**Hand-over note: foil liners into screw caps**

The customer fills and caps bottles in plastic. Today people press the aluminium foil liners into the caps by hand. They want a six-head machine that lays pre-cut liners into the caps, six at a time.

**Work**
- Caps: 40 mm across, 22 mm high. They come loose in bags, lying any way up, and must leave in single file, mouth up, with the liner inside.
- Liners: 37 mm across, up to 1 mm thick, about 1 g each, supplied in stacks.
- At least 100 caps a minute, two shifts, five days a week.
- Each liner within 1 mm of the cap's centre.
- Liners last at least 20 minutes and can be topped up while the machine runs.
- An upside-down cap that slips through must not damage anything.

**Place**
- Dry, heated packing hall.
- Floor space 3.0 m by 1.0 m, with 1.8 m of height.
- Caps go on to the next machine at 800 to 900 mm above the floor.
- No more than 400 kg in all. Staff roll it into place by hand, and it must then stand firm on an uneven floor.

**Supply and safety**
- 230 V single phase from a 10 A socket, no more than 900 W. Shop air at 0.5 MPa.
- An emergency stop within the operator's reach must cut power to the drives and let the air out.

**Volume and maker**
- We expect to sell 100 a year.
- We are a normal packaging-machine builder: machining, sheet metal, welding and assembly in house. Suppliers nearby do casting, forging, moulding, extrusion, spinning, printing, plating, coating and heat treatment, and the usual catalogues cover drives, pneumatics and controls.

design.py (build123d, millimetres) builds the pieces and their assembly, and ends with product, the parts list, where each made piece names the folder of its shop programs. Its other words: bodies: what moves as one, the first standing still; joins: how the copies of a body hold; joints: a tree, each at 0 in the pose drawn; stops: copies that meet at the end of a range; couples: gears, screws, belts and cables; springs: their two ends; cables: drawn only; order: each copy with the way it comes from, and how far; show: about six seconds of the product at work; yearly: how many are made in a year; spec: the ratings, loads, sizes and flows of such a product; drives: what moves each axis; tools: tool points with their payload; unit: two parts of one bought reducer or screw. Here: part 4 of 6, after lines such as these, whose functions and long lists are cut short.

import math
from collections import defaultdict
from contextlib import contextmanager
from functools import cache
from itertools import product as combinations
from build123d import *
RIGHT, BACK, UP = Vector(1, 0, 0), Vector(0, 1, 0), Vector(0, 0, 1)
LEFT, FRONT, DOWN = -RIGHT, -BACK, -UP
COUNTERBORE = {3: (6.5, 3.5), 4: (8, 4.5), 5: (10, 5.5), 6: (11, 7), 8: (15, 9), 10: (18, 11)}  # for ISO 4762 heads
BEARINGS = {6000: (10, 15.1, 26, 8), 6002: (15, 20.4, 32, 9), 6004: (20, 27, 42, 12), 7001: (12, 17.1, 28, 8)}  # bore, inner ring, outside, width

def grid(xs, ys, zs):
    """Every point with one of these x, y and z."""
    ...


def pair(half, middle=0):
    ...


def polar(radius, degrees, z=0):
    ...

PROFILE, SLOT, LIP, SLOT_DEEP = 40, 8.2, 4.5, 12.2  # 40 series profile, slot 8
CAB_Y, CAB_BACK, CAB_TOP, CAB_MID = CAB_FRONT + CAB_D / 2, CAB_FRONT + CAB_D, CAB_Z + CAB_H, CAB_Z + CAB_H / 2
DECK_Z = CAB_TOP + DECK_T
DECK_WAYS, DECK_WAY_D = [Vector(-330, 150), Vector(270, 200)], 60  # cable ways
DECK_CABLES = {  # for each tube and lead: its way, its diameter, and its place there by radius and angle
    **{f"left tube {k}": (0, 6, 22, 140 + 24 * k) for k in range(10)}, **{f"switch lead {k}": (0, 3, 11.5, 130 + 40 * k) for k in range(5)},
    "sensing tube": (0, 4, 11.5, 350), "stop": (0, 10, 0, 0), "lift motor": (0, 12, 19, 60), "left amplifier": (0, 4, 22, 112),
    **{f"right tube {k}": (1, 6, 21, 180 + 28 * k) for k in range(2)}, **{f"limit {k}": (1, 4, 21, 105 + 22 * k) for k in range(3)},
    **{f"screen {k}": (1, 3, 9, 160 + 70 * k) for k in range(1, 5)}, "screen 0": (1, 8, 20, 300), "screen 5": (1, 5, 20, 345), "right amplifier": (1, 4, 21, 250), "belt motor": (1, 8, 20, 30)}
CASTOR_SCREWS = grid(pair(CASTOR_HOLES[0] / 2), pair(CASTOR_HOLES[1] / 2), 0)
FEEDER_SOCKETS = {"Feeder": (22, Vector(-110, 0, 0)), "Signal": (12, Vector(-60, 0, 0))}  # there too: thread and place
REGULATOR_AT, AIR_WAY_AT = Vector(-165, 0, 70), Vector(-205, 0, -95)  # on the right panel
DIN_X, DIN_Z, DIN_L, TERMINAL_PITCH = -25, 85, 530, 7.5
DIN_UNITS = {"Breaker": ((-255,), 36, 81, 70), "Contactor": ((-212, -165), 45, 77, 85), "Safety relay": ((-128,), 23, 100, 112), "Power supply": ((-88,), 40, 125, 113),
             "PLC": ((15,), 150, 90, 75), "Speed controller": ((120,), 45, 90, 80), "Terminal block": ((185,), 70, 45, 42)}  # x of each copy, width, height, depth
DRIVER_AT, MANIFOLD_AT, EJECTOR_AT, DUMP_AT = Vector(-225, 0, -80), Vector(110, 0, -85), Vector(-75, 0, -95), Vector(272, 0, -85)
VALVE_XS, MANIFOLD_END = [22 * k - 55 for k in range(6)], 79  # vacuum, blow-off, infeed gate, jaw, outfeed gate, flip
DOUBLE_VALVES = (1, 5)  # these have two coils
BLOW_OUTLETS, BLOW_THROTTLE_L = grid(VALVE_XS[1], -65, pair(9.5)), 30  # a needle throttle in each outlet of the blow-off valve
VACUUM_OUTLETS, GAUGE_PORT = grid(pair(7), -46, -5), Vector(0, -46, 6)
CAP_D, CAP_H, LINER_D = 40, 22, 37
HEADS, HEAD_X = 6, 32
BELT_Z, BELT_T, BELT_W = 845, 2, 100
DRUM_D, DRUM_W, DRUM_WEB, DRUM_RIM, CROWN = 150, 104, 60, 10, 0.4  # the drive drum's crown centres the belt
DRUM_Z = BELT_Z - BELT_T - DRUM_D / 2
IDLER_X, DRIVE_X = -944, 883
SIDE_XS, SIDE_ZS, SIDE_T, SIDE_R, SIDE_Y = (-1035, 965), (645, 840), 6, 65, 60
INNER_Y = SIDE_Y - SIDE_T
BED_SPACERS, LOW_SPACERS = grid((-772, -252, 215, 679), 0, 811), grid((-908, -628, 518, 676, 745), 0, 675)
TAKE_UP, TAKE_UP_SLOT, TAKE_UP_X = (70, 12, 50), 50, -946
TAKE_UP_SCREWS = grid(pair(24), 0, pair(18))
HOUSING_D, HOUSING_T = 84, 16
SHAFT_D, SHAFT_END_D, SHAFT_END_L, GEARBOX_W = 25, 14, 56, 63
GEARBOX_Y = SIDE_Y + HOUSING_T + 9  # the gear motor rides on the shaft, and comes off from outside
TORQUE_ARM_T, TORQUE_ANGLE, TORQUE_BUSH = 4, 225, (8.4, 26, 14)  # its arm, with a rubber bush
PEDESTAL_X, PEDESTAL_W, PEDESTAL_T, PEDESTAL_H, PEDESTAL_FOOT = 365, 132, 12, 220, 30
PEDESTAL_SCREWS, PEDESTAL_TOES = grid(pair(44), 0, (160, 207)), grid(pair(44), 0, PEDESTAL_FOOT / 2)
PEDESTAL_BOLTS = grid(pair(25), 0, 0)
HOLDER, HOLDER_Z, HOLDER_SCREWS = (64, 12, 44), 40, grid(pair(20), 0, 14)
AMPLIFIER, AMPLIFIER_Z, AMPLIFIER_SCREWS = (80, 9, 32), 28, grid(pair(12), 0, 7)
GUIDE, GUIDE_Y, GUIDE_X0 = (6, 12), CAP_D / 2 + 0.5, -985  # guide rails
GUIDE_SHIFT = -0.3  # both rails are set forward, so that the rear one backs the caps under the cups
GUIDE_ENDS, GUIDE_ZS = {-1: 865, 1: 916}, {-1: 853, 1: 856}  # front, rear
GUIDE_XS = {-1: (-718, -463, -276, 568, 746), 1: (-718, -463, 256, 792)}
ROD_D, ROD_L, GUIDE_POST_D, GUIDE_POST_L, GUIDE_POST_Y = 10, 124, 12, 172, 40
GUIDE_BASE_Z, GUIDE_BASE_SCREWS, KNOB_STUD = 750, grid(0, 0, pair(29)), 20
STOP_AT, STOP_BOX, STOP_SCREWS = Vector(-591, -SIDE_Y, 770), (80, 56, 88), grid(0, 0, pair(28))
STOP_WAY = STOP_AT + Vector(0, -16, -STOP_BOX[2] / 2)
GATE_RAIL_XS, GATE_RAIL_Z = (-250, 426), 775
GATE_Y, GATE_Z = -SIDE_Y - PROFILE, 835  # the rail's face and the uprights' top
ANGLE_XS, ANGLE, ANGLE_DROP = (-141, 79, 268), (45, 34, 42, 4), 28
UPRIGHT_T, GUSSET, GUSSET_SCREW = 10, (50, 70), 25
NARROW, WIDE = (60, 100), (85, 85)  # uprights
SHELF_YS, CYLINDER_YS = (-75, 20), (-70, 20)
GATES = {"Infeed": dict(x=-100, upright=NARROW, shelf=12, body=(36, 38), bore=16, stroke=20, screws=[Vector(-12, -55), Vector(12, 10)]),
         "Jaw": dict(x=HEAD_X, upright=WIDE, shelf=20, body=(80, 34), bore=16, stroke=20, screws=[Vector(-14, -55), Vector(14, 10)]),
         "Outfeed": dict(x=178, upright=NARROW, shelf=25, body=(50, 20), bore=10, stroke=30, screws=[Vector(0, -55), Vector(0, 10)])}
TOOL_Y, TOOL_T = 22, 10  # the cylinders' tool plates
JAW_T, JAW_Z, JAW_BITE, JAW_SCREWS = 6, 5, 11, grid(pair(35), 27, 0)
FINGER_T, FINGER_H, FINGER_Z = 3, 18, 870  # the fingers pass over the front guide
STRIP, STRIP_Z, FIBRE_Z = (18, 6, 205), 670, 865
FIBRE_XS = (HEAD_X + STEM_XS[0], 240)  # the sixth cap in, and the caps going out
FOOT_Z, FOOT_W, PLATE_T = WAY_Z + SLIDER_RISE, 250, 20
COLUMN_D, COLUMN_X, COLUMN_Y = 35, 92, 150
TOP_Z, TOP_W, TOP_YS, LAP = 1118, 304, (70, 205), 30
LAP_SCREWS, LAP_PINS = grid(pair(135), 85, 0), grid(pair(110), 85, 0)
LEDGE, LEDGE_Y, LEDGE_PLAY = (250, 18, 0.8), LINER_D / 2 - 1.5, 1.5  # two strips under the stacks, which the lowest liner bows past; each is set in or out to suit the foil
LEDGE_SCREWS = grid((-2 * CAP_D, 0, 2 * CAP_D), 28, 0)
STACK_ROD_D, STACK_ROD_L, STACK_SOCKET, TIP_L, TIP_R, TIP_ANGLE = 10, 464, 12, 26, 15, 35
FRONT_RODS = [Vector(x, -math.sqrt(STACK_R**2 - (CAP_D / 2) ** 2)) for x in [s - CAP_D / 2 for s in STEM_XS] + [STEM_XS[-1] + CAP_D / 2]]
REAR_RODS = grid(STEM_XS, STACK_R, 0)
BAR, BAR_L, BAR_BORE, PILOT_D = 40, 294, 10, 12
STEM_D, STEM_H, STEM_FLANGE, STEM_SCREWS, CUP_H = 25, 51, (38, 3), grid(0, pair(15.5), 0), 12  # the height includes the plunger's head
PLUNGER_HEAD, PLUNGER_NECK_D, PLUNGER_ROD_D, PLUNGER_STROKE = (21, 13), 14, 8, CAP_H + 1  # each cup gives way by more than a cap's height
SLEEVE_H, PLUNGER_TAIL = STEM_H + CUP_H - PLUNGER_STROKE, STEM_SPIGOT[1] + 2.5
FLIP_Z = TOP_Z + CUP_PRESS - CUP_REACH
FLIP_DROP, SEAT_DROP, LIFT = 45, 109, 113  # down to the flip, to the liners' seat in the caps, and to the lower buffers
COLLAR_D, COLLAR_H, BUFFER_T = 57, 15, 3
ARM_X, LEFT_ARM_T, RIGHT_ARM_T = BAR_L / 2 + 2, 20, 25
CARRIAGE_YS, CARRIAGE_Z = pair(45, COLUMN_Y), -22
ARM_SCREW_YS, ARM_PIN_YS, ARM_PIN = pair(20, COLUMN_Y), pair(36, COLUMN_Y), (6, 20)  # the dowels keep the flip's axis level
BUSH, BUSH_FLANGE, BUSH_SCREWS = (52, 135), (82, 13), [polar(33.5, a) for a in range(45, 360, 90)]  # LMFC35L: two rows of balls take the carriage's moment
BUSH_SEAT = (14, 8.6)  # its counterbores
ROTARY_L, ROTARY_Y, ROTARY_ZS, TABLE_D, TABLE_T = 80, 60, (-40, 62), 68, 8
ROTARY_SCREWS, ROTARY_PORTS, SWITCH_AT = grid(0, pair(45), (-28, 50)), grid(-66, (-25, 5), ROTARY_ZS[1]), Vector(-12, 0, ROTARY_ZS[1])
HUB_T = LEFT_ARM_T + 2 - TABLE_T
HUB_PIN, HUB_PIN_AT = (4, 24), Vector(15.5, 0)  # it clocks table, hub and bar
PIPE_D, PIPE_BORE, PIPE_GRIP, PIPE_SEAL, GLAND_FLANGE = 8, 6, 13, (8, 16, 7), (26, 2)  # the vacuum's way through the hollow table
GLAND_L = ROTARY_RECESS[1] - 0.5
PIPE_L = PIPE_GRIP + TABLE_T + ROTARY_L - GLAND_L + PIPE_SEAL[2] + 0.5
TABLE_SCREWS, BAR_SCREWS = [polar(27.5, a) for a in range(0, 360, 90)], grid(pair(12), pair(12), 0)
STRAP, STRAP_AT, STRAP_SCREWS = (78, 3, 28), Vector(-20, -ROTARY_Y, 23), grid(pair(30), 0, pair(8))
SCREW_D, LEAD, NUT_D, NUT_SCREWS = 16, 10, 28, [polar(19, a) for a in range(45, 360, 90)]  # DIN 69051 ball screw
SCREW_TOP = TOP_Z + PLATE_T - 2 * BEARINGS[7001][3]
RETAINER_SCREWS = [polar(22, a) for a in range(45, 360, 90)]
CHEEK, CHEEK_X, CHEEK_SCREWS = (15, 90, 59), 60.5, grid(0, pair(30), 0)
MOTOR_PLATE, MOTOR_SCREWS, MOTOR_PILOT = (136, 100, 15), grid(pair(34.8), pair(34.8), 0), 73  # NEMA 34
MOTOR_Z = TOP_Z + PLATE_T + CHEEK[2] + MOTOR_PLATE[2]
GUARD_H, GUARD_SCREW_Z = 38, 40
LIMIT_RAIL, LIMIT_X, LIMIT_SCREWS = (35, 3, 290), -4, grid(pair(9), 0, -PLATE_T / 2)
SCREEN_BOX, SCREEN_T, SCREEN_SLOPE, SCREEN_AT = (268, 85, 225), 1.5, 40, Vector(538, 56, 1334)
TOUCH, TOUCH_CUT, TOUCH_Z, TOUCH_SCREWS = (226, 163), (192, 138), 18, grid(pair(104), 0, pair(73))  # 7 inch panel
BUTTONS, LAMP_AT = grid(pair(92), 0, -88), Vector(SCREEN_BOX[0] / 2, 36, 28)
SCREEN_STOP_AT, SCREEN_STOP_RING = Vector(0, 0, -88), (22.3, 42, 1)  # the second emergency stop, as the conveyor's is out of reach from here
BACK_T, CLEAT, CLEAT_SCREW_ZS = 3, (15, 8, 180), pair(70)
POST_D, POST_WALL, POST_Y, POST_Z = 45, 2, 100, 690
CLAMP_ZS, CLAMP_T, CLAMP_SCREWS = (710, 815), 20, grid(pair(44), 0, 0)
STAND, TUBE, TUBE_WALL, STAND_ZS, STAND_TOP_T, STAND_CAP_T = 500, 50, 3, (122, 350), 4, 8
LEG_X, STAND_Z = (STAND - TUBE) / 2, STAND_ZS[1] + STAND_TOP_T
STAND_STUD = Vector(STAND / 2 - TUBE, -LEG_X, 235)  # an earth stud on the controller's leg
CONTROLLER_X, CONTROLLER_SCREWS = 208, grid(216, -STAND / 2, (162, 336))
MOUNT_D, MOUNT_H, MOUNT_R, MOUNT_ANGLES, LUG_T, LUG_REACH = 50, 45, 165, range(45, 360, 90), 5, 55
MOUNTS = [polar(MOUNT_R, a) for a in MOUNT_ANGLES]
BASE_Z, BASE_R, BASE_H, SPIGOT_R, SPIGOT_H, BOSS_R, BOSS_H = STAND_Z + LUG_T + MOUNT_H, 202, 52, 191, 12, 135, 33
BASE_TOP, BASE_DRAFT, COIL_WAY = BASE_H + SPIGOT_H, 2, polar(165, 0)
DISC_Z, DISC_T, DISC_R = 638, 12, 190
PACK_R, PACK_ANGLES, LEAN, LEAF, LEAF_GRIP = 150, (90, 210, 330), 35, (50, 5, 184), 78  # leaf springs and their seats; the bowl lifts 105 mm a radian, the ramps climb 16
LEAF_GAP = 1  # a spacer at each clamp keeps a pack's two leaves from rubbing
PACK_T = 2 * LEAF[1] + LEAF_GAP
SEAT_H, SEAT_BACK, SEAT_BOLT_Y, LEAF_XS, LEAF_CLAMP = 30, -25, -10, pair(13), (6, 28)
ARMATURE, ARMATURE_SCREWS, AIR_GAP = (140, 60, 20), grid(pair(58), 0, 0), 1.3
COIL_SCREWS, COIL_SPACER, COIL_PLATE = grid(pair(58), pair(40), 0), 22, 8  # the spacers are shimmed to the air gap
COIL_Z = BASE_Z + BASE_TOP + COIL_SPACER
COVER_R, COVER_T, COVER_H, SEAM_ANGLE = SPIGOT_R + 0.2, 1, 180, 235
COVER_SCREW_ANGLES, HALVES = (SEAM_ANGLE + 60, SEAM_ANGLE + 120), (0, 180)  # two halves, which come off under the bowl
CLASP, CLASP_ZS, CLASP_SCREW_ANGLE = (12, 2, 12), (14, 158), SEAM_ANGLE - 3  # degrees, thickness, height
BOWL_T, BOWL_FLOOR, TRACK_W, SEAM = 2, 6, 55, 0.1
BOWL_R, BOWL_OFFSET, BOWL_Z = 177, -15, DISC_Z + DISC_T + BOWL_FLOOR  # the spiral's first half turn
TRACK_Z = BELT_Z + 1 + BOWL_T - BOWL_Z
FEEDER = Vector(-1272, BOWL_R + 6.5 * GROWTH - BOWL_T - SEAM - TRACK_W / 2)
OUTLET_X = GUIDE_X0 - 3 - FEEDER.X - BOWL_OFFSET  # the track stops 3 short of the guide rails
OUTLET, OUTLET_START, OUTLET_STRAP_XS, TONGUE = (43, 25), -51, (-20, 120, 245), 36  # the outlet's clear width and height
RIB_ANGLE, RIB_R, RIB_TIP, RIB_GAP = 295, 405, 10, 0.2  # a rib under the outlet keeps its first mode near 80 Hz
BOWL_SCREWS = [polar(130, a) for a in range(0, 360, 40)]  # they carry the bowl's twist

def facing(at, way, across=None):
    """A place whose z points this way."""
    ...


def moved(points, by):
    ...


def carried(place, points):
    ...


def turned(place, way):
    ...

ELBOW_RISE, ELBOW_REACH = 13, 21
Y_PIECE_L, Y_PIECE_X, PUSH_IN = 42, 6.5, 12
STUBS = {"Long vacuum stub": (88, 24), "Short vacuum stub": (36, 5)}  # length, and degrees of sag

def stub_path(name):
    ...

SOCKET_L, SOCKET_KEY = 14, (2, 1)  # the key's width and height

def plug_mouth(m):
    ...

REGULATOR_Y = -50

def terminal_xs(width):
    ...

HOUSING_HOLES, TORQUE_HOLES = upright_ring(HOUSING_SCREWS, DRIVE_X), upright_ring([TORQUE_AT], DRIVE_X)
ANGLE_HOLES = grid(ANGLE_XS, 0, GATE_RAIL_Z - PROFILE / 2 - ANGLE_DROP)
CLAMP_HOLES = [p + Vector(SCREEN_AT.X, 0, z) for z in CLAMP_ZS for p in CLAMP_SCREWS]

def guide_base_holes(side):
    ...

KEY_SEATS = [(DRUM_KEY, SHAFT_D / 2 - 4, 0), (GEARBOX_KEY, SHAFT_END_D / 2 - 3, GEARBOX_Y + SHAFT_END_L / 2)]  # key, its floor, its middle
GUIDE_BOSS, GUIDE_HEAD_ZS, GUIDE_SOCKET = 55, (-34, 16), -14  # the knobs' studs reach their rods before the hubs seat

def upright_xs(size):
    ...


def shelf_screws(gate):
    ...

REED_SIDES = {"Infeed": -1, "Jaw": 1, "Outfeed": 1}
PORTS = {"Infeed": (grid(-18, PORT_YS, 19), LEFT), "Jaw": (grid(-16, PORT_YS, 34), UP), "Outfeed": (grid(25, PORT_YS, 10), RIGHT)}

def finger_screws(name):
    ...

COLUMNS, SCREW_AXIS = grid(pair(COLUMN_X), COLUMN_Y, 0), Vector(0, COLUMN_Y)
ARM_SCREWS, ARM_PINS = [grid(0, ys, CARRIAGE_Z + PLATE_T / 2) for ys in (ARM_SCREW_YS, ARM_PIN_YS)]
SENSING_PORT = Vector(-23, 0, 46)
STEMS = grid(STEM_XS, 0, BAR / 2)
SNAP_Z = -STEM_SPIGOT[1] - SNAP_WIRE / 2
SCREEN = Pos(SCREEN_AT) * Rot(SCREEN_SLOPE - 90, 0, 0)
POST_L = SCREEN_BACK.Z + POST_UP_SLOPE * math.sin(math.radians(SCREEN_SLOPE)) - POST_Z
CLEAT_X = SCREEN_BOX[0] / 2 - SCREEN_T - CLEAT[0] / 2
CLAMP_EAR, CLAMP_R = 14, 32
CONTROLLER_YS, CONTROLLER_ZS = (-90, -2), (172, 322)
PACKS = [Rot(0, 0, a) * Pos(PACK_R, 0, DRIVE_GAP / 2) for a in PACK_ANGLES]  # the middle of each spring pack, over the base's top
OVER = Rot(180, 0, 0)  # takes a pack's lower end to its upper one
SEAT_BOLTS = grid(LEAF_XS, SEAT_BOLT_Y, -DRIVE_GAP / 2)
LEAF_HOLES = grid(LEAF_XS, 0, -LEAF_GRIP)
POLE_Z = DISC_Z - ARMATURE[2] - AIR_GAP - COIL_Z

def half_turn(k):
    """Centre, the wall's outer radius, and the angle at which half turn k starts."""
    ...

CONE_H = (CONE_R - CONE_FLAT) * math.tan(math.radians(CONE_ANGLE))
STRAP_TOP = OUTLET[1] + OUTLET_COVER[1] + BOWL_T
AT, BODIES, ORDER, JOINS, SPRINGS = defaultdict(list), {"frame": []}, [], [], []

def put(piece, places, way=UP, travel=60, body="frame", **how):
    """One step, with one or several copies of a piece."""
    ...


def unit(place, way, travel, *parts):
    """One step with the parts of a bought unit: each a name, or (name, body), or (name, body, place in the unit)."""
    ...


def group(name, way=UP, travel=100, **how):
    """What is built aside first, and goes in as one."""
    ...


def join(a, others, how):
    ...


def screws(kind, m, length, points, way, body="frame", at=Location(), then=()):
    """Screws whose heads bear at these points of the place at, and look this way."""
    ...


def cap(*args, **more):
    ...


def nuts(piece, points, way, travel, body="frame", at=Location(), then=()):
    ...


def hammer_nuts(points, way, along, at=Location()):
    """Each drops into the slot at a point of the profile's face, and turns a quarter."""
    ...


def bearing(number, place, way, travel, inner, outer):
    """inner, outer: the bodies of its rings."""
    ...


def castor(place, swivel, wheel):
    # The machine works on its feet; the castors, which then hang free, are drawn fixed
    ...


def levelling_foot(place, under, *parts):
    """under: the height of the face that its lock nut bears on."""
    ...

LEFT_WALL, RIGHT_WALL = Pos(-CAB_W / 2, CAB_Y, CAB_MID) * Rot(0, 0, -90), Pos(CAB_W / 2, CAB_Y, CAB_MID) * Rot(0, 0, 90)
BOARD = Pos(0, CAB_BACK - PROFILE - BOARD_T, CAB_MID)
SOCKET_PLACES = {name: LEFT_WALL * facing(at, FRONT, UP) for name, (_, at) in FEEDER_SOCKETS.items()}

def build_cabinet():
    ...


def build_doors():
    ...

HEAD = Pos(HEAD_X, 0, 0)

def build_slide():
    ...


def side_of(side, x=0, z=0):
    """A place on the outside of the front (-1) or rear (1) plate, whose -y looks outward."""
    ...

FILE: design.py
def build_belt():
    drive, idler = facing((DRIVE_X, 0, DRUM_Z), BACK), facing((IDLER_X, 0, DRUM_Z), BACK)
    spacers, width = BED_SPACERS + LOW_SPACERS, BEARINGS[6004][3]
    put("Rear plate", (0, INNER_Y, DRUM_Z))
    put("Spacer", [facing(p + BACK * INNER_Y, FRONT) for p in spacers], FRONT, 20)
    screws("Button", 6, 16, moved(spacers, BACK * SIDE_Y), BACK)
    put("Bed", (0, 0, BELT_Z - BELT_T), FRONT, 2 * SIDE_Y)

    def housing(side):
        place = facing((DRIVE_X, side * SIDE_Y, DRUM_Z), BACK * side)
        with group(f"{'rear' if side > 0 else 'front'} bearing", BACK * side, 30):
            shell = put("Bearing housing", place)
            inner, outer = bearing(6004, place, BACK * -side, 20, "drive drum", "frame")
        join(outer, shell, "press")
        join(inner, "Drive shaft-1", "press")
        cap(6, 16, moved(HOUSING_HOLES, BACK * side * (SIDE_Y + HOUSING_T - COUNTERBORE[6][1])), BACK * side)

    housing(1)
    with group("drive drum", FRONT, 230):
        shaft = put("Drive shaft", drive, body="drive drum")
        for name, (_, floor, z) in zip(("Drum key", "Gearbox key"), KEY_SEATS):
            join(shaft, put(name, drive * facing((floor, 0, z), RIGHT, UP), RIGHT, 10, "drive drum"), "press")
        join(shaft, put("Drive drum", drive, FRONT, 130, "drive drum"), "press")
    with group("idler drum", FRONT, 150):
        shaft = put("Idler shaft", idler)
        wheel = put("Idler drum", idler, FRONT, 130, "idler drum")
        for way in (FRONT, BACK):
            inner, outer = bearing(6004, facing(idler.position + way * (DRUM_WEB / 2 - width), way), way, 60, "frame", "idler drum")
            join(inner, shaft, "press")
            join(outer, wheel, "press")
            put("Idler sleeve", facing(idler.position + way * DRUM_WEB / 2, way), way, 50)
    put("Belt", ((IDLER_X + DRIVE_X) / 2, 0, DRUM_Z), FRONT, 130)
    put("Front plate", (0, -SIDE_Y, DRUM_Z), FRONT, 30)
    screws("Button", 6, 16, moved(spacers, FRONT * SIDE_Y), FRONT)
    housing(-1)
    gearbox = Pos(DRIVE_X, GEARBOX_Y, DRUM_Z)
    with group("gear motor", BACK, SHAFT_END_L + 20):
        unit(gearbox, BACK, 20, "Gear motor", ("Gear motor shaft", "drive drum", facing((0, 0, 0), BACK)))
        put("Torque arm", gearbox, FRONT, 20)
        screws("Button", 6, 12, moved(HOUSING_HOLES, BACK * (GEARBOX_Y - TORQUE_ARM_T)), FRONT)
    put("Shaft washer", drive * Pos(0, 0, GEARBOX_Y + GEARBOX_W), BACK, 10, "drive drum")
    cap(5, 20, [UP * (GEARBOX_Y + GEARBOX_W + 3)], UP, "drive drum", drive)
    put("Torque spacer", facing(TORQUE_HOLES[0] + BACK * SIDE_Y, BACK), DOWN, 80)
    cap(8, 35, moved(TORQUE_HOLES, BACK * GEARBOX_Y), BACK)
    for side in (-1, 1):
        place, (w, t, _) = Pos(TAKE_UP_X, side * SIDE_Y, DRUM_Z) * Rot(90 + 90 * side, 0, 0), TAKE_UP
        put("Take-up block", place, BACK * side, 20)
        cap(5, 12, moved(TAKE_UP_SCREWS, FRONT * (t - COUNTERBORE[5][1])), FRONT, at=place)
        with group(f"take-up screw {(side + 3) // 2}", RIGHT, 30):
            screws("Hex", 6, 60, [(IDLER_X + 9.95 + 60 - TAKE_UP_X, -t / 2, 0)], RIGHT, at=place)
            put("Nut M6", place * facing((w / 2, -t / 2, 0), RIGHT, UP), LEFT, 30)


def build_guides(side):
    # Posts and rods slide in their brackets, and star knobs clamp them; they are drawn as set for 40 mm caps
    z, word = GUIDE_ZS[side], "Rear" if side > 0 else "Front"
    bases = [side_of(side, x, GUIDE_BASE_Z) for x in GUIDE_XS[side]]
    heads = [side_of(side, x, z) * Pos(0, -GUIDE_POST_Y) for x in GUIDE_XS[side]]
    put("Guide base", bases, BACK * side, 8, then=[UP * 140])
    cap(6, 14, moved(guide_base_holes(side), BACK * side * (SIDE_Y + 7)), BACK * side)
    with group(f"{word.lower()} guide", UP, 130):
        rail = put(f"{word} guide", (GUIDE_X0, GUIDE_SHIFT + side * (GUIDE_Y + GUIDE[0] / 2), z))
        join(rail, put("Guide rod", [facing((x, GUIDE_SHIFT + side * (GUIDE_Y + GUIDE[0]), z), BACK * side) for x in GUIDE_XS[side]], BACK * side, 20), "weld")  # TIG
        clamps = put("Guide head", heads, BACK * side, 80)
        for head, post in zip(clamps, put("Guide post", [h * Pos(0, 0, GUIDE_SOCKET - GUIDE_POST_L) for h in heads], DOWN, 30)):
            join(head, post, "press")
        put("Star knob", [h * Pos(0, 0, ROD_D / 2 + KNOB_STUD) for h in heads], UP, 20)
    put("Star knob", [b * facing((0, -GUIDE_POST_Y - GUIDE_POST_D / 2 - KNOB_STUD, 0), FRONT) for b in bases], BACK * side, 20)

def build_conveyor():
    put("Pedestal foot", grid(pair(PEDESTAL_X), 0, DECK_Z), UP, 20)
    cap(8, 35, [p + Vector(x, 0, DECK_Z + PEDESTAL_FOOT - COUNTERBORE[8][1]) for x in pair(PEDESTAL_X) for p in PEDESTAL_BOLTS], UP)
    seat = FRONT * (PEDESTAL_T - COUNTERBORE[6][1])
    pedestals = [side_of(side, x, DECK_Z) for side in (-1, 1) for x in pair(PEDESTAL_X)]
    for place in pedestals:
        put("Pedestal plate", place, turned(place, FRONT), 20)
        cap(6, 16, moved(PEDESTAL_TOES, seat), FRONT, at=place)
    with group("conveyor", UP, 550):
        build_belt()
    for place in pedestals:
        cap(6, 12, moved(PEDESTAL_SCREWS, seat), FRONT, at=place)
    for place in pedestals[:2]:
        put("Fibre amplifier", place * Pos(0, -PEDESTAL_T, HOLDER_Z + AMPLIFIER_Z), FRONT, 20)
        cap(3, 10, moved(AMPLIFIER_SCREWS, (0, COUNTERBORE[3][1] - AMPLIFIER[1] - PEDESTAL_T, HOLDER_Z + AMPLIFIER_Z)), FRONT, at=place)
        put("Amplifier holder", place * Pos(0, -PEDESTAL_T, HOLDER_Z), FRONT, 20)
        cap(4, 16, moved(HOLDER_SCREWS, (0, COUNTERBORE[4][1] - HOLDER[1] - PEDESTAL_T, HOLDER_Z)), FRONT, at=place)
    for side in (-1, 1):
        build_guides(side)
    join(put("Stop base", STOP_AT, FRONT, 20), nuts("Cord grip", [STOP_WAY], DOWN, 15), "snap")
    cap(4, 8, moved(STOP_SCREWS, STOP_AT + FRONT * 4), FRONT)
    unit(STOP_AT, FRONT, 30, "Stop lid", "Stop button")


def gate_top(name):
    return Pos(GATES[name]["x"], GATE_Y, GATE_Z + GATES[name]["shelf"])


def elbow_place(at, way, toward):
    return facing(at, way, Vector(toward).normalized())


ELBOWS = {name: [gate_top(name) * elbow_place(p, PORTS[name][1], toward) for p in PORTS[name][0]]
          for name, toward in (("Infeed", (0, -1, 0.45)), ("Jaw", (1, -0.9, 0)), ("Outfeed", (0, -1, 0.45)))}
FIBRES = [side_of(1, FIBRE_XS[0], STRIP_Z), Pos(FIBRE_XS[1], GATE_Y, STRIP_Z)]


def build_gates():
    # The uprights slide along the rail and in their slots, and screws clamp them; they are drawn as set
    under = GATE_RAIL_Z - PROFILE / 2
    put("Rail angle", grid(ANGLE_XS, -SIDE_Y, under), FRONT, 20)
    screws("Button", 6, 10, moved(ANGLE_HOLES, FRONT * (SIDE_Y + ANGLE[3])), FRONT)
    with group("gate rail", FRONT, 50):
        put("Gate rail", facing((GATE_RAIL_XS[0], -SIDE_Y - PROFILE / 2, GATE_RAIL_Z), RIGHT))
        hammer_nuts(grid(ANGLE_XS, -SIDE_Y - PROFILE / 2, under), DOWN, RIGHT)
    cap(6, 14, grid(ANGLE_XS, -SIDE_Y - PROFILE / 2, under - ANGLE[3]), DOWN)
    for name, gate in GATES.items():
        place, top, body = Pos(gate["x"], GATE_Y, GATE_Z), gate_top(name), f"{name.lower()} slide"
        fixings = grid(upright_xs(gate["upright"]), 0, GATE_RAIL_Z - GATE_Z)
        hammer_nuts(fixings, FRONT, RIGHT, place)
        with group(f"{name.lower()} bracket", FRONT, 40):
            put("Wide upright" if gate["upright"] == WIDE else "Narrow upright", place)
            put("Gusset", place * Pos(0, -UPRIGHT_T), FRONT, 20)
            screws("Countersunk", 5, 20, [(0, 0, -GUSSET_SCREW - 5)], BACK, at=place)
            put(f"{name} shelf", place, UP, 20)
            cap(5, 16, moved(shelf_screws(gate), UP * 6), UP, at=place)
        cap(6, 20, moved(fixings, FRONT * UPRIGHT_T), FRONT, at=place)
        with group(f"{name.lower()} cylinder", UP, 40):
            unit(top, UP, 20, f"{name} cylinder", (f"{name} piston", body))
            if name == "Jaw":
                put("Jaw", top * Pos(0, 0, JAW_Z), DOWN, 10, body)
                cap(4, 12, moved(JAW_SCREWS, UP * JAW_Z), DOWN, body, top)
            else:
                put(f"{name} finger", top * Pos(0, TOOL_Y + TOOL_T), BACK, 10, body)
                cap(4, 10, moved(finger_screws(name), BACK * (TOOL_Y + TOOL_T + FINGER_T)), BACK, body, top)
        cap(4, 25, moved(gate["screws"], UP * 15), UP, at=top)
        put("Throttle", ELBOWS[name], PORTS[name][1], 10)
    hammer_nuts([(FIBRE_XS[1], GATE_Y, GATE_RAIL_Z)], FRONT, RIGHT)
    for place, length in zip(FIBRES, (12, 16)):
        put("Sensor strip", place, turned(place, FRONT), 20)
        cap(6, length, [(0, -STRIP[1], GATE_RAIL_Z - STRIP_Z)], FRONT, at=place)
        nuts("Fibre head", [(0, -STRIP[1], FIBRE_Z - STRIP_Z)], FRONT, 25, at=place)


FLIP, TOP = HEAD * Pos(0, 0, FLIP_Z), HEAD * Pos(0, 0, TOP_Z)
ROTARY, RIGHT_ARM = FLIP * Pos(-ARM_X - LEFT_ARM_T, 0, 0), FLIP * Pos(ARM_X, 0, 0)
MOTOR = HEAD * Pos(0, COLUMN_Y, MOTOR_Z)
FLIP_ELBOWS = [ROTARY * elbow_place(p, UP, LEFT) for p in ROTARY_PORTS]
VACUUM_ELBOW = RIGHT_ARM * elbow_place((RIGHT_ARM_T, 0, 0), RIGHT, (0, 0.7, -1))
GLAND = ROTARY * facing(LEFT * ROTARY_L, LEFT, UP)
VACUUM_PORTS = [GLAND * Pos(0, 0, GLAND_FLANGE[1]), VACUUM_ELBOW * facing((0, 0, ELBOW_RISE), RIGHT, UP)]
Y_PIECES = [port * Pos(0, 0, ELBOW_REACH - PUSH_IN) * stub_path(name).location_at(1, x_dir=RIGHT) * Pos(0, 0, -PUSH_IN) for port, name in zip(VACUUM_PORTS, STUBS)]
# The switches see the carriage plate's edge at home, at the flip's height, and halfway from the liners' seat to the buffers; they are set in the slot
LIMITS = grid(HEAD_X + LIMIT_X, TOP_YS[1], [FLIP_Z + CARRIAGE_Z + z for z in (PLATE_T, PLATE_T / 2 - FLIP_DROP, -(SEAT_DROP + LIFT) / 2)])


def build_carriage():
    plate, table = FLIP * Pos(0, 0, CARRIAGE_Z), ROTARY * facing((0, 0, 0), RIGHT)
    middle = put("Carriage plate", plate, body="carriage")
    for way in (LEFT, RIGHT):
        join(middle, nuts("Arm dowel", moved(ARM_PINS, way * (ARM_X - ARM_PIN[1] / 2)), way, 15, "carriage", FLIP), "press")
    put("Ball bush", [plate * Pos(p + UP * (PLATE_T + BUSH_FLANGE[1] / 2)) for p in COLUMNS], UP, 70, "carriage")
    cap(8, 16, [at + p + UP * (PLATE_T + BUSH_FLANGE[1] - BUSH_SEAT[1]) for at in COLUMNS for p in BUSH_SCREWS], UP, "carriage", plate)
    unit(plate * Pos(SCREW_AXIS), DOWN, 170, ("Ball nut", "carriage"), ("Ball screw", "lift screw", Pos(0, 0, SCREW_TOP - plate.position.Z)))
    cap(5, 25, moved(NUT_SCREWS, SCREW_AXIS + DOWN * 10), DOWN, "carriage", plate)
    put("Left arm", ROTARY, LEFT, 20, "carriage")
    cap(8, 25, moved(ARM_SCREWS, RIGHT * COUNTERBORE[8][1]), LEFT, "carriage", ROTARY)
    rotary, *_ = unit(ROTARY, LEFT, 30, ("Rotary body", "carriage"), ("Rotary switches", "carriage"), ("Rotary table", "flip bar", facing((0, 0, 0), RIGHT)))
    cap(6, 25, moved(ROTARY_SCREWS, RIGHT * (LEFT_ARM_T - COUNTERBORE[6][1])), RIGHT, "carriage", ROTARY)
    put("Rotary strap", ROTARY * Pos(STRAP_AT), FRONT, 10, "carriage")
    cap(4, 10, moved(STRAP_SCREWS, STRAP_AT + FRONT * STRAP[1]), FRONT, "carriage", ROTARY)
    hub, journal = table * Pos(0, 0, TABLE_T), FLIP * facing((BAR_L / 2, 0, 0), RIGHT)
    with group("flip bar", RIGHT, PIPE_L + 10):
        bar = put("Flip bar", FLIP, body="flip bar")
        with group("flip hub", LEFT, 20):
            disc = put("Flip hub", hub, body="flip bar")
            join(disc, put("Hub dowel", hub * Pos(HUB_PIN_AT + UP * (HUB_T - HUB_PIN[1]) / 2), RIGHT, 25, "flip bar"), "press")
            join(disc, put("Vacuum pipe", hub * Pos(0, 0, PIPE_GRIP - PIPE_L), LEFT, 20, "flip bar"), "glue")  # retaining compound, which also seals
            put("Hub O-ring", hub * Pos(0, 0, HUB_T + 5), RIGHT, 10, "flip bar")
        cap(5, 20, moved(BAR_SCREWS, UP * COUNTERBORE[5][1]), DOWN, "flip bar", hub)
        join(bar, put("Flip journal", journal, RIGHT, 20, "flip bar"), "press")
    cap(5, 16, moved(TABLE_SCREWS, UP * (HUB_T - COUNTERBORE[5][1])), UP, "flip bar", hub)
    with group("vacuum gland", LEFT, 20):
        gland = put("Vacuum gland", GLAND, body="carriage")
        join(gland, put("Pipe seal", GLAND * Pos(0, 0, -GLAND_L), RIGHT, 12, "carriage"), "press")
    join(gland, rotary, "glue")  # retaining compound, so that no press bears on the table
    with group("right arm", RIGHT, 30):
        arm = put("Right arm", RIGHT_ARM, body="carriage")
        join(arm, put("Shaft seal", RIGHT_ARM * facing((BEARINGS[6002][3] + 0.3, 0, 0), RIGHT), LEFT, 25, "carriage"), "press")
        inner, outer = bearing(6002, RIGHT_ARM * facing((0, 0, 0), RIGHT), LEFT, 15, "flip bar", "carriage")
        join(outer, arm, "press")
        join(inner, "Flip journal-1", "press")
    cap(8, 30, moved(ARM_SCREWS, RIGHT * (RIGHT_ARM_T - COUNTERBORE[8][1])), RIGHT, "carriage", RIGHT_ARM)
    for k, at in enumerate(STEMS):
        stem, body = FLIP * Pos(at), f"plunger {k + 1}"
        with group(f"stem {k + 1}", UP, 20):
            put("Stem", stem, body="flip bar")
            put("Stem O-ring", stem * Pos(0, 0, -5), DOWN, 10, "flip bar")
            foot, top = carried(stem, grid(0, 0, (STEM_FLANGE[1], STEM_H - PLUNGER_HEAD[1])))
            SPRINGS.append({"copy": put("Plunger spring", Pos(foot), UP, SLEEVE_H, "flip bar"), "from": ["flip bar", list(foot)], "to": [body, list(top)]})
            join(put("Plunger", stem, UP, 60, body), put("Snap ring", stem * Pos(0, 0, SNAP_Z), DOWN, 5, body), "snap")
            unit(stem * Pos(0, 0, STEM_H), UP, 10, ("Cup fitting", body), ("Cup", body))
    cap(3, 10, [at + p + UP * STEM_FLANGE[1] for at in STEMS for p in STEM_SCREWS], UP, "flip bar", FLIP)
    put("Throttle", FLIP_ELBOWS, UP, 10, "carriage")
    unit(ROTARY * Pos(SWITCH_AT), UP, 10, ("Vacuum switch", "carriage"), ("Vacuum display", "carriage"))
    fittings = put("Straight fitting", VACUUM_PORTS[0], LEFT, 10, "carriage"), put("Elbow", VACUUM_ELBOW, RIGHT, 10, "carriage")
    for fitting, port, stub, y_piece in zip(fittings, VACUUM_PORTS, STUBS, Y_PIECES):
        tube = put(stub, port * Pos(0, 0, ELBOW_REACH - PUSH_IN), turned(port, UP), 20, "carriage")
        join(tube, [fitting, put("Y piece", y_piece, turned(y_piece, UP), 20, "carriage")], "press")  # push-in collets hold it


def build_head():
    with group("carriage", UP, 560):
        build_carriage()
    with group("top plate", UP, 70):
        plate, upper = put("Top plate", TOP, body="head"), TOP * Pos(SCREW_AXIS + UP * PLATE_T)
        join(plate, put("Buffer ring", [TOP * Pos(p + DOWN * BUFFER_T) for p in COLUMNS], DOWN, 10, "head"), "glue")
    cap(10, 25, moved(COLUMNS, UP * (PLATE_T - COUNTERBORE[10][1])), UP, "head", TOP)
    for k in (2, 1):
        inner, outer = bearing(7001, upper * Pos(0, 0, -k * BEARINGS[7001][3]), UP, 60, "lift screw", "head")
        join(outer, plate, "press")
        join(inner, "Ball screw-1", "press")
    put("Retainer", upper, UP, 45, "head")
    cap(4, 12, moved(RETAINER_SCREWS, UP * 4), UP, "head", upper)
    put("Screw lock nut", upper, UP, 45, "lift screw")
    join(put("Coupling", upper * Pos(0, 0, 22), UP, 20, "lift screw"), ["Ball screw-1", "Lift rotor-1"], "clamp")
    put("Motor cheek", [upper * Pos(x, 0, 0) for x in pair(CHEEK_X)], UP, 20, "head")
    put("Motor plate", upper * Pos(0, 0, CHEEK[2]), UP, 20, "head")
    cap(6, 80, [p + Vector(x, 0, -COUNTERBORE[6][1]) for x in pair(CHEEK_X) for p in CHEEK_SCREWS], UP, "head", MOTOR)
    unit(MOTOR, UP, 50, ("Lift motor", "head"), ("Lift brake", "head"), ("Lift rotor", "lift screw"))
    cap(6, 20, moved(MOTOR_SCREWS, UP * 9), UP, "head", MOTOR)
    for guard in [upper * Rot(0, 0, a) * Pos(0, -CHEEK[1] / 2, GUARD_SCREW_Z) for a in (0, 180)]:
        put("Coupling guard", guard, turned(guard, FRONT), 20, "head")
        screws("Button", 4, 8, grid(pair(CHEEK_X), -2, 0), FRONT, "head", guard)
    rail = TOP * Pos(LIMIT_X, TOP_YS[1], PLATE_T)
    with group("limit switches", BACK, 30):
        put("Limit rail", rail, body="head")
        nuts("Proximity switch", moved(LIMITS, BACK * LIMIT_RAIL[1]), BACK, 20, "head")
        nuts("Switch nut", LIMITS, FRONT, 15, "head")
    cap(4, 12, moved(LIMIT_SCREWS, BACK * LIMIT_RAIL[1]), BACK, "head", rail)
    join(plate, put("Dowel", [TOP * Pos(p + UP * 2) for p in LAP_PINS], UP, 25, "head"), "press")
    tips = [-150, -70, -70, -90, -80, -40, -30] + [150, 90, 90, 90, 90, 120]  # the rods' tips are splayed to lead the liners in
    with group("magazine", UP, 30):
        put("Magazine plate", TOP, body="head")
        put("Stack rod", [TOP * Pos(p + UP * (PLATE_T - STACK_SOCKET)) * Rot(0, 0, a) for p, a in zip(FRONT_RODS + REAR_RODS, tips)], UP, 20, "head")
        cap(4, 12, moved(FRONT_RODS + REAR_RODS, UP * COUNTERBORE[4][1]), DOWN, "head", TOP)
        for place in [TOP * Rot(0, 0, a) for a in (0, 180)]:
            put("Ledge strip", place, DOWN, 10, "head")
            screws("Button", 4, 8, moved(LEDGE_SCREWS, DOWN * LEDGE[2]), DOWN, "head", place)
    cap(6, 20, moved(LAP_SCREWS, UP * PLATE_T), UP, "head", TOP)


def build_screen():
    clamps = [Pos(SCREEN_AT.X, SIDE_Y, z) for z in CLAMP_ZS]
    put("Post clamp", clamps, BACK, 20)
    cap(6, 20, moved(CLAMP_HOLES, BACK * (SIDE_Y + CLAMP_EAR)), BACK)
    back, out = SCREEN * Pos(0, SCREEN_BOX[1], 0), turned(SCREEN, FRONT)
    with group("screen post", UP, 160):
        join(put("Screen post", (SCREEN_AT.X, POST_Y, POST_Z)), put("Screen back", back, UP, 20), "weld")  # TIG
    join(put("Post bush", (SCREEN_AT.X, POST_Y, POST_Z), DOWN, 20), "Screen post-1", "press")
    screws("Set", 8, 10, grid(SCREEN_AT.X, POST_Y + POST_D / 2 + 10, CLAMP_ZS), BACK)
    with group("screen box", out, 30):
        join(put("Screen box", SCREEN), put("Cleat", [back * Pos(x, 0, 0) for x in pair(CLEAT_X)], -out, 20), "weld")  # TIG
        unit(SCREEN * Pos(0, 0, TOUCH_Z), out, 45, "Touch panel", "Touch glass")
        cap(4, 6, moved(TOUCH_SCREWS, (0, SCREEN_T, TOUCH_Z)), BACK, at=SCREEN)
        for name, at in zip(("Start button", "Halt button"), BUTTONS):
            nuts(name, [at], FRONT, 50, at=SCREEN)
        unit(SCREEN * facing(SCREEN_STOP_AT, FRONT), out, 50, "Screen stop ring", "Screen stop")
        nuts("Panel nut M22", moved(BUTTONS + [SCREEN_STOP_AT], BACK * SCREEN_T), BACK, 50, at=SCREEN)
        put("Signal lamp", SCREEN * facing(LAMP_AT, RIGHT), RIGHT, 20)
        nuts("Panel nut M22", [LAMP_AT + LEFT * SCREEN_T], LEFT, 14, at=SCREEN, then=[BACK * 20, LEFT * 30, BACK * 80])
    screws("Button", 4, 10, grid(pair(CLEAT_X), BACK_T, CLEAT_SCREW_ZS), BACK, at=back)


FEED = Pos(FEEDER)
BOWL, SPRINGS_AT = FEED * Pos(BOWL_OFFSET, 0, BOWL_Z), FEED * Pos(0, 0, BASE_Z + BASE_TOP)
CONTROLLER = FEED * Pos(CONTROLLER_X, -STAND / 2 - 1, 0)


def build_stand():
    """MIG welded, upside down on its top plate."""
    sides, (low, high) = [FEED * Rot(0, 0, a) for a in range(0, 360, 90)], STAND_ZS
    top = put("Stand top", FEED * Pos(0, 0, high))
    legs = [put("Stand leg" if k else "Controller leg", s * Pos(LEG_X, -LEG_X, low), DOWN, 20) for k, s in enumerate(sides)]
    join(top, legs, "weld")
    for k, s in enumerate(sides):
        for z in (high - TUBE / 2, low + TUBE / 2):
            rail = put("Stand rail", s * facing((TUBE - STAND / 2, -LEG_X, z), RIGHT), turned(s, FRONT), 60)
            join(rail, [legs[k - 1], legs[k]], "weld")
        join(rail, put("Stand castor pad", s * Pos(0, -LEG_X, low - STAND_CAP_T), DOWN, 20), "weld")
        with group(f"stand cap {k + 1}", DOWN, 25):
            plate = put("Stand cap", s * Pos(LEG_X, -LEG_X, low - STAND_CAP_T))
            join(plate, [put("Weld nut", s * Pos(LEG_X, -LEG_X, low), UP, 20), legs[k]], "weld")
    for s in sides:
        pad, foot = s * Pos(0, -LEG_X, low - STAND_CAP_T), s * Pos(LEG_X, -LEG_X)
        castor(pad, 0, "White wheel")
        for way in (FRONT, BACK):
            cap(6, 10, [p + DOWN * 2.5 for p in CASTOR_SCREWS if p.dot(way) > 0], DOWN, at=pad, then=[way * 60])
        levelling_foot(foot, low - STAND_CAP_T, "Stand foot")
    join(legs[0], nuts("Earth stud", [STAND_STUD], LEFT, 20, at=FEED, then=[FRONT * 60]), "weld")  # stud weld, masked for coating
    join(legs[0], nuts("Rivet nut", CONTROLLER_SCREWS, FRONT, 15, at=FEED), "crimp")
    unit(CONTROLLER, FRONT, 20, "Controller case", "Controller face", "Controller display")
    cap(5, 16, moved(CONTROLLER_SCREWS, FRONT * 3), FRONT, at=FEED)


def build_drive():
    """Every screw of the drive and the bowl is set with medium thread locker. The spring seats' screws are tightened to 30 N m, the leaf clamps' to 70."""
    with group("drive base", UP, 40):
        join(put("Drive base", FEED * Pos(0, 0, BASE_Z)), put("Lead grip", FEED * Pos(COIL_WAY + UP * BASE_Z), DOWN, 15), "press")
        put("Rubber mount", [FEED * Pos(p + UP * (STAND_Z + LUG_T)) for p in MOUNTS], DOWN, 25)
        put("Mount lug", [FEED * Pos(polar(MOUNT_R, a, STAND_Z)) * Rot(0, 0, a) for a in MOUNT_ANGLES], DOWN, 10)
        cap(10, 16, moved(MOUNTS, UP * STAND_Z), DOWN, at=FEED)
    lugs = [polar(MOUNT_R + LUG_REACH, a) for a in MOUNT_ANGLES]
    cap(6, 20, moved(lugs, UP * (STAND_Z + LUG_T)), UP, at=FEED)
    nuts("Lock nut M6", moved(lugs, UP * STAND_ZS[1]), DOWN, 15, at=FEED)
    put("Magnet spacer", [SPRINGS_AT * Pos(p) for p in COIL_SCREWS], UP, 20)
    unit(FEED * Pos(0, 0, COIL_Z), UP, 40, "Magnet core", "Magnet winding", ("Armature", "bowl", Pos(0, 0, POLE_Z + AIR_GAP)))
    cap(8, 45, moved(COIL_SCREWS, UP * (COIL_Z + COIL_PLATE)), UP, at=FEED, then=[UP * 100])
    packs = [SPRINGS_AT * pack for pack in PACKS]

    def spring_seats(end, body):
        for pack in packs:
            put("Spring seat", pack * end, turned(end, UP), 20, body)
            cap(8, 40, moved(SEAT_BOLTS, UP * SEAT_H), UP, body, pack * end)

    def clamps(end, body):
        for pack in packs:
            lean = pack * end * Rot(LEAN, 0, 0)
            put("Leaf clamp", lean * Pos(0, PACK_T / 2, -LEAF_GRIP), turned(lean, BACK), 15, body)
            cap(10, 30, moved(LEAF_HOLES, BACK * (PACK_T / 2 + LEAF_CLAMP[0])), BACK, body, lean)

    def leaf(place):
        low, high = carried(place, grid(0, LEAF[1] / 2, pair(LEAF_GRIP)))
        SPRINGS.append({"copy": put("Leaf spring", place, turned(place, BACK), 15), "from": ["frame", list(low)], "to": ["bowl", list(high)]})

    spring_seats(Location(), "frame")
    for pack in packs:
        lean = pack * Rot(LEAN, 0, 0)
        leaf(lean * Pos(0, -PACK_T / 2, 0))
        for z, body in zip(pair(LEAF_GRIP), ("frame", "bowl")):
            put("Leaf spacer", lean * Pos(0, 0, z), turned(lean, BACK), 15, body)
        leaf(lean * Pos(0, LEAF_GAP / 2, 0))
    clamps(Location(), "frame")
    with group("top disc", UP, 60):
        put("Top disc", FEED * Pos(0, 0, DISC_Z), body="bowl")
        spring_seats(OVER, "bowl")
    screws("Countersunk", 8, 25, moved(ARMATURE_SCREWS, UP * (DISC_Z + DISC_T)), UP, "bowl", FEED)
    clamps(OVER, "bowl")
    for k, half in enumerate(HALVES):  # each half's clasps lap over the other
        cover = FEED * Pos(0, 0, BASE_Z + BASE_H) * Rot(0, 0, half)
        with group(f"drive cover {k + 1}", UP, 200):
            join(put("Drive cover", cover), put("Cover clasp", [cover * Pos(0, 0, z) for z in CLASP_ZS], polar(1, SEAM_ANGLE + half), 10), "weld")  # TIG
        for a in COVER_SCREW_ANGLES:
            screws("Button", 4, 8, [polar(COVER_R + COVER_T, a, SPIGOT_H / 2)], polar(1, a), at=cover)
    for a in [CLASP_SCREW_ANGLE + half for half in HALVES]:
        nuts("Tapping screw", [polar(COVER_R + COVER_T + 0.05 + CLASP[1], a, BASE_Z + BASE_H + z + CLASP[2] / 2) for z in CLASP_ZS], polar(1, a), 12, at=FEED)


def build_bowl():
    """TIG welded from the floor outward; each ramp runs between the wall that it tops and the wall that it carries. Welds on the caps' way are dressed flush."""
    floor = put("Bowl floor", BOWL, body="bowl")
    join(floor, put("Bowl cone", BOWL * Pos(-BOWL_OFFSET, 0, CONE_H) * OVER, UP, 30, "bowl"), "weld")
    walls, under = [], floor
    for k in range(8):
        if 2 <= k <= 6:
            ramp = put(f"Bowl ramp {k - 1}", BOWL, UP, 80, "bowl") if k < 6 else put("Top track", BOWL * Pos(0, 0, TRACK_Z), UP, 90, "bowl")
            join(ramp, [walls[k - 2], under], "weld")
            under = ramp
        wall = put(f"Bowl wall {k + 1}", BOWL, UP, 120, "bowl")
        join(wall, [under] + walls[-1:], "weld")
        walls.append(wall)
    join(under, walls[5], "weld")
    join(put("Outlet rib", BOWL * Pos(half_turn(1)[0]) * Rot(0, 0, RIB_ANGLE), DOWN, 220, "bowl"), [*walls[1:6:2], "Bowl ramp 2-1", "Bowl ramp 4-1", under], "weld")
    join(walls[6], put("Wiper", BOWL * Pos(0, 0, TRACK_Z + CAP_H + 4), UP, 60, "bowl"), "weld")
    track, outlet = BOWL * Pos(0, 0, TRACK_Z), BOWL * Pos(0, -FEEDER.Y, TRACK_Z)
    comb = put("Selector comb", track, UP, 80, "bowl")
    join(walls[4], comb, "weld")
    join(under, put("Lead-in", track, UP, 80, "bowl"), "weld")
    join(put("Lead-out", track, UP, 80, "bowl"), [comb, under], "weld")
    sides = put("Outlet side", [outlet * Pos(0, y, 0) for y in pair((OUTLET[0] + BOWL_T) / 2)], UP, 80, "bowl")
    for piece in [under, *put("Outlet strap", [outlet * Pos(x, 0, 0) for x in OUTLET_STRAP_XS], UP, 80, "bowl")]:
        join(piece, sides, "weld")
    put("Outlet cover", outlet * Pos(0, 0, OUTLET[1]), RIGHT, OUTLET_X - OUTLET_START + 10, "bowl")
    screws("Button", 4, 6, grid(OUTLET_STRAP_XS, 0, STRAP_TOP), UP, "bowl", outlet)


def build_feeder():
    with group("feeder", UP, 900):
        build_stand()
        build_drive()
        with group("bowl", UP, 40):
            build_bowl()
        put("Washer M8", FEED * Pos(0, 0, BOWL_Z), UP, 30, "bowl")
        cap(8, 16, [UP * (BOWL_Z + 1.6)], UP, "bowl", FEED)
        screws("Countersunk", 6, 16, moved(BOWL_SCREWS, UP * BOWL_Z), UP, "bowl", FEED)


for build in (build_cabinet, build_slide, build_conveyor, build_gates, build_head, build_screen, build_doors, build_feeder):
    build()


# ---------------------------------------------------------------- cables and air tubes
def via(at, way=None, body="frame"):
    return [body, Vector(at), Vector(way) if way else None]


def on(body, *points):
    return [via(p, None, body) for p in points]


def port(place, at, way, body="frame"):
    """A point and a way, given in the coordinates of a placed piece."""
    return via(carried(place, [at])[0], turned(place, way), body)


def shifted(points, by):
    return [via(p[1] + Vector(by), p[2], p[0]) if isinstance(p, list) else Vector(p) + Vector(by) for p in points]


def cable(d, finish, *points):
    """Where a point has no way of its own, the cable runs smoothly from its neighbour to the next."""
    points = [p if isinstance(p, list) else via(p) for p in points]
    chords = [(b[1] - a[1]).normalized() for a, b in zip(points, points[1:])]
    ways = [p[2] or before + after for p, before, after in zip(points, chords[:1] + chords, chords + chords[-1:])]
    return {"d": d, "finish": finish, "through": [[body, list(at), list(way.normalized())] for (body, at, _), way in zip(points, ways)]}


def through_deck(name):
    way, _, r, degrees = DECK_CABLES[name]
    return [via(DECK_WAYS[way] + polar(r, degrees, z), DOWN) for z in (DECK_Z + 8, CAB_TOP - 10)]


def terminal(name, row, k=0, leaving=False, copy=-1):
    """row: 1 above, -1 below; k counts from the left."""
    xs, width, height, depth = DIN_UNITS[name]
    return port(BOARD, (xs[copy] + terminal_xs(width)[k], -0.75 * depth, DIN_Z + row * 0.39 * height), FRONT if leaving else BACK)


def lead_to(end, ahead=50):
    """The last two points of a cable that comes from the front."""
    return [end[1] + FRONT * ahead, end]


def jumper(start, end, d=3, finish="dark grey plastic"):
    """A wire that loops out from the electrical plate and back."""
    a, b = start[1], end[1]
    along, rise = Vector(b.X - a.X, 0, b.Z - a.Z).normalized() * 18, 235 - 2 * d
    return cable(d, finish, start, *[via((p.X, rise, p.Z), along) for p in (a + along, b - along)], end)


def valve(k, row, leaving=False):
    return port(BOARD, MANIFOLD_AT + Vector(VALVE_XS[k], -65, 9.5 * row), FRONT if leaving else BACK)


def driver(z, leaving=False):
    return port(BOARD, DRIVER_AT + Vector(-14, -108, z), FRONT if leaving else BACK)


def elbow_mouth(place, body="frame"):
    return port(place, (ELBOW_REACH, 0, ELBOW_RISE), RIGHT, body)


AIR, WRAP, EARTH = "#1560e0 plastic", "black rubber", "green-yellow plastic"
UNDER_BELT = [(-156, -20, 622), (-262, 72, 620), via((-322, 140, 565), (-0.25, 0.3, -1))]
GATE_LOOP = [(108, -188, 735), (58, -165, 620), (-6, -130, 567), (-80, -85, 587), *UNDER_BELT]
OUTFEED_RUN = [via((196, -214, 850), (-0.65, 0.1, -0.75)), (158, -202, 803), *GATE_LOOP]
INFEED_RUN = [via((-129, -190, 790), (0.35, 0.15, -1)), (-86, -162, 699), (-50, -125, 618), (-75, -62, 590), *UNDER_BELT]
FLIP_RUN = [via((-317, -10, 1083), (-1, 0.15, -0.6), "carriage"), *on("carriage", (-372, 30, 1019)), (-400, 120, 790), via((-352, 160, 575), (0.2, 0, -1))]
FEEDER_RUN = [(-992, 150, 30), (-1060, 215, 75), (-1115, 340, 200), (-1165, 555, 235), (-1180, 608, 330), (-1165, 555, 540), (-1052, 380, 610), (-1000, 130, 655), (-800, 88, 660)]
GATE_RUNS = {"Infeed": INFEED_RUN, "Jaw": shifted(GATE_LOOP, (0, -4, 6)), "Outfeed": OUTFEED_RUN}

def air_tubes():
    arcs = {"Infeed": [[(-133, -196, 862)], [(-133, -175, 893), (-139, -208, 862)]], "Outfeed": [[(214, -197, 880)], [(219, -165, 896), (218, -208, 888)]],
            "Jaw": [[(66, -190, 884), (100, -202, 800)], [(72, -170, 890), (106, -198, 806)]]}
    for k, name in enumerate(GATES):
        for n, row in enumerate((-1, 1)):
            yield cable(6, AIR, elbow_mouth(ELBOWS[name][n]), *arcs[name][n], *shifted(GATE_RUNS[name], (3 * row, 0, 0)), *through_deck(f"left tube {4 + 2 * k + n}"),
                        (-150, 170 - 14 * k, 300 + 8 * row), *lead_to(valve(k + 2, row), 70))
    for n, row in enumerate((-1, 1)):
        yield cable(6, AIR, elbow_mouth(FLIP_ELBOWS[n], "carriage"), *shifted(FLIP_RUN, (0, 3 * row, 0)), *through_deck(f"left tube {n}"), (-150, 125, 300 + 8 * row), *lead_to(valve(5, row), 80))
        # One branch of each Y piece draws vacuum, the other blows off; they pass behind the conveyor before they drop
        left, right = [port(y, (row * Y_PIECE_X, 0, Y_PIECE_L), UP, "carriage") for y in Y_PIECES]
        ends = [port(BOARD, MANIFOLD_AT + p + FRONT * BLOW_THROTTLE_L, BACK) for p in BLOW_OUTLETS] if n else [port(BOARD, EJECTOR_AT + p, BACK) for p in VACUUM_OUTLETS]
        yield cable(6, AIR, left, *on("carriage", (-378 - 3 * row, 34, 998 + 5 * row), (-406 - 5 * row, 96, 950 + 3 * row)), (-420 - 4 * row, 128, 730), (-372, 140 - 4 * row, 590),
                    *through_deck(f"left tube {2 + n}"), (-200, 190, 270), *lead_to(ends[0], 70))
        yield cable(6, AIR, right, *on("carriage", (210 + 4 * row, 126, 935 + 5 * row)), (236 + 4 * row, 178, 680), *through_deck(f"right tube {n}"), (150, 160, 260), *lead_to(ends[1], 70))
    yield cable(4, AIR, port(ROTARY, SWITCH_AT + SENSING_PORT, LEFT, "carriage"), *on("carriage", (-215, 4, 1128)), *shifted(FLIP_RUN, (0, 0, 4)), *through_deck("sensing tube"),
                (-210, 205, 290), *lead_to(port(BOARD, EJECTOR_AT + GAUGE_PORT, BACK), 60))
    yield cable(6, AIR, valve(0, 1, True), (38, 280, 228), (12, 310, 218), (2, 350, 215), port(BOARD, EJECTOR_AT + Vector(44, -8, 0), LEFT))
    yield cable(8, AIR, port(RIGHT_WALL, REGULATOR_AT + Vector(-36, REGULATOR_Y, 0), LEFT), (497, -138, 340), (497, -122, 255), port(RIGHT_WALL, AIR_WAY_AT + FRONT * 4, BACK),
                port(RIGHT_WALL, AIR_WAY_AT + BACK * 40, BACK), (340, 30, 200), (346, 300, 222), (340, 348, 225), port(BOARD, DUMP_AT + Vector(35, -11, 0), LEFT))
    yield cable(8, AIR, port(BOARD, DUMP_AT + Vector(-35, -11, 0), LEFT), port(BOARD, MANIFOLD_AT + Vector(MANIFOLD_END + 18, -11, 0), LEFT))
    for d, run in ((19, OUTFEED_RUN), (16, INFEED_RUN), (17, FLIP_RUN)):  # spiral wrap
        yield cable(d, WRAP, *run)


def amplifier_end(x, side, leaving):
    return port(side_of(-1, x, DECK_Z), (side * (AMPLIFIER[0] / 2 + 8), -PEDESTAL_T - AMPLIFIER[1] / 2, HOLDER_Z + AMPLIFIER_Z + 10), RIGHT * (side if leaving else -side))


def signal_cables():
    rear, front = [port(place, (0, -STRIP[1] - 10, FIBRE_Z - STRIP_Z), FRONT) for place in FIBRES]
    coil = [(397 + 38 * math.sin(k * math.pi / 2), -112 + 2 * k, 564 - 34 * math.cos(k * math.pi / 2)) for k in range(10)]
    yield cable(3, AIR, front, (238, -138, 835), (233, -118, 711), (265, -108, 592), (332, -110, 536), *coil, amplifier_end(PEDESTAL_X, 1, False))
    yield cable(3, WRAP, rear, (-74, 98, 835), (-130, 85, 700), (-230, 60, 635), (-270, 10, 596), (-280, -55, 592), amplifier_end(-PEDESTAL_X, 1, False))
    yield cable(4, WRAP, amplifier_end(PEDESTAL_X, -1, True), (268, -60, 575), (255, 120, 560), *through_deck("right amplifier"), (150, 190, 455), *lead_to(terminal("PLC", 1, 18)))
    yield cable(4, WRAP, amplifier_end(-PEDESTAL_X, -1, True), (-442, -70, 572), (-443, 0, 548), (-436, 84, 545), (-375, 130, 555), *through_deck("left amplifier"), (-200, 190, 455), *lead_to(terminal("PLC", 1, 0)))
    for k, at in enumerate(LIMITS):
        yield cable(4, WRAP, via(at + BACK * (LIMIT_RAIL[1] + 31), BACK, "head"), *on("head", at + Vector(15, 66 - 5 * k, -35)), (110, 275, 680), (245, 225, 575), *through_deck(f"limit {k}"),
                    (150, 200, 465), *lead_to(terminal("PLC", 1, 15 + k)))
    for k, (start, *bends) in enumerate([(port(ROTARY, SWITCH_AT + Vector(-15, 6, 38), LEFT, "carriage"), (-215, -8, 1124)), (port(ROTARY, (-72, -ROTARY_Y - 1, 41), LEFT + FRONT, "carriage"), (-225, -58, 1094), (-250, -30, 1106))]):
        yield cable(3, WRAP, start, *on("carriage", *bends), *shifted(FLIP_RUN, (2 - 4 * k, 0, 0)), *through_deck(f"switch lead {k}"), (-200, 200, 465), *lead_to(terminal("PLC", 1, 1 + k)))
    drops = {"Infeed": [(-120, -198, 864)], "Jaw": [(82, -198, 866), (103, -206, 802)], "Outfeed": [(203, -196, 873)]}
    for k, (name, gate) in enumerate(GATES.items()):
        w, h = gate["body"]
        yield cable(3, WRAP, port(gate_top(name), (REED_SIDES[name] * (w / 2 - 4), CYLINDER_YS[0], h - 1), FRONT), *drops[name], *shifted(GATE_RUNS[name], (0, 3, 3)),
                    *through_deck(f"switch lead {2 + k}"), (-200, 185, 465), *lead_to(terminal("PLC", 1, 6 + k)))
    contacts = BUTTONS + [BUTTONS[1] + UP * 6]  # start, halt, and the halt button's second contact
    starts = [port(SCREEN, (0, 32, 15), BACK), *[port(SCREEN, at + BACK * 42, BACK) for at in contacts], port(SCREEN, LAMP_AT + LEFT * 12, LEFT), port(SCREEN, SCREEN_STOP_AT + BACK * 42, BACK)]
    bends = [[], *[carried(SCREEN, [(0.8 * at.X, 62, at.Z + 16), (0.25 * at.X, 58, at.Z + 52)]) for at in contacts], carried(SCREEN, [(104, 42, 22), (40, 48, 5)]), [port(SCREEN, SCREEN_STOP_AT + Vector(0, 66, 28), UP)]]
    ends = [terminal("PLC", 1, 10), terminal("PLC", 1, 11), terminal("PLC", 1, 12), terminal("Safety relay", 1, 1), terminal("PLC", 1, 13), terminal("Terminal block", -1, 6)]
    for k, (start, bend, end, dx, dy) in enumerate(zip(starts, bends, ends, (0, -9, 9, 7, 9, -7), (0, -2, -3, -8, 3, -8))):
        post = [via((SCREEN_AT.X + dx, POST_Y + dy, z), DOWN) for z in (POST_Z + POST_L - 15, POST_Z - 5)]
        yield cable(DECK_CABLES[f"screen {k}"][1], WRAP, start, *bend, *post, (490 + dx, 125 + dy, 630), (320, 185 + dx, 590), *through_deck(f"screen {k}"), (150, 180 - 6 * k, 440), *lead_to(end))
    yield cable(10, WRAP, via(STOP_WAY + UP * 10, DOWN), via(STOP_WAY + DOWN * 16, DOWN), (-562, -66, 640), (-501, 0, 620), (-440, 100, 612), (-352, 140, 580),
                *through_deck("stop"), (-230, 160, 455), (60, 200, 480), *lead_to(terminal("Terminal block", 1, 1)))
    coils = [Vector(x, -70, 55) for x in VALVE_XS] + [Vector(VALVE_XS[k], -70, -48) for k in DOUBLE_VALVES]
    for k, at in enumerate(coils):
        yield jumper(terminal("PLC", -1, 12 + k, True), port(BOARD, MANIFOLD_AT + at, BACK))
    yield jumper(terminal("PLC", -1, 1, True), driver(45), 5)
    yield jumper(driver(25, True), terminal("PLC", 1, 5))
    yield jumper(terminal("Safety relay", 1, 2, True), terminal("PLC", 1, 4))
    yield jumper(terminal("Terminal block", 1, 5, True), terminal("Safety relay", 1), 5)  # both emergency stops, in series
    yield jumper(terminal("PLC", -1, 5, True), terminal("Speed controller", -1))
    yield cable(5, WRAP, terminal("PLC", -1, 3, True), (-80, 215, 345), (-330, 160, 310), socket_back("Signal"))
    yield cable(5, WRAP, port(CONTROLLER, (0, -62, CONTROLLER_ZS[0]), DOWN), (-1050, 24, 70), (-1000, 50, 22), *shifted(FEEDER_RUN, (8, 0, -7)), (-560, 130, 648), (-482, 158, 560), *to_plug("Signal"))


def socket_back(name):
    return port(SOCKET_PLACES[name], DOWN * SOCKET_L, UP)


def to_plug(name):
    """The last two points of a lead that comes down to its plug."""
    end = port(SOCKET_PLACES[name], plug_mouth(FEEDER_SOCKETS[name][0]), LEFT)
    return [via(end[1] + UP * 80, DOWN), end]


def feeder_point(x, y, z):
    return FEEDER + Vector(x, y, z)
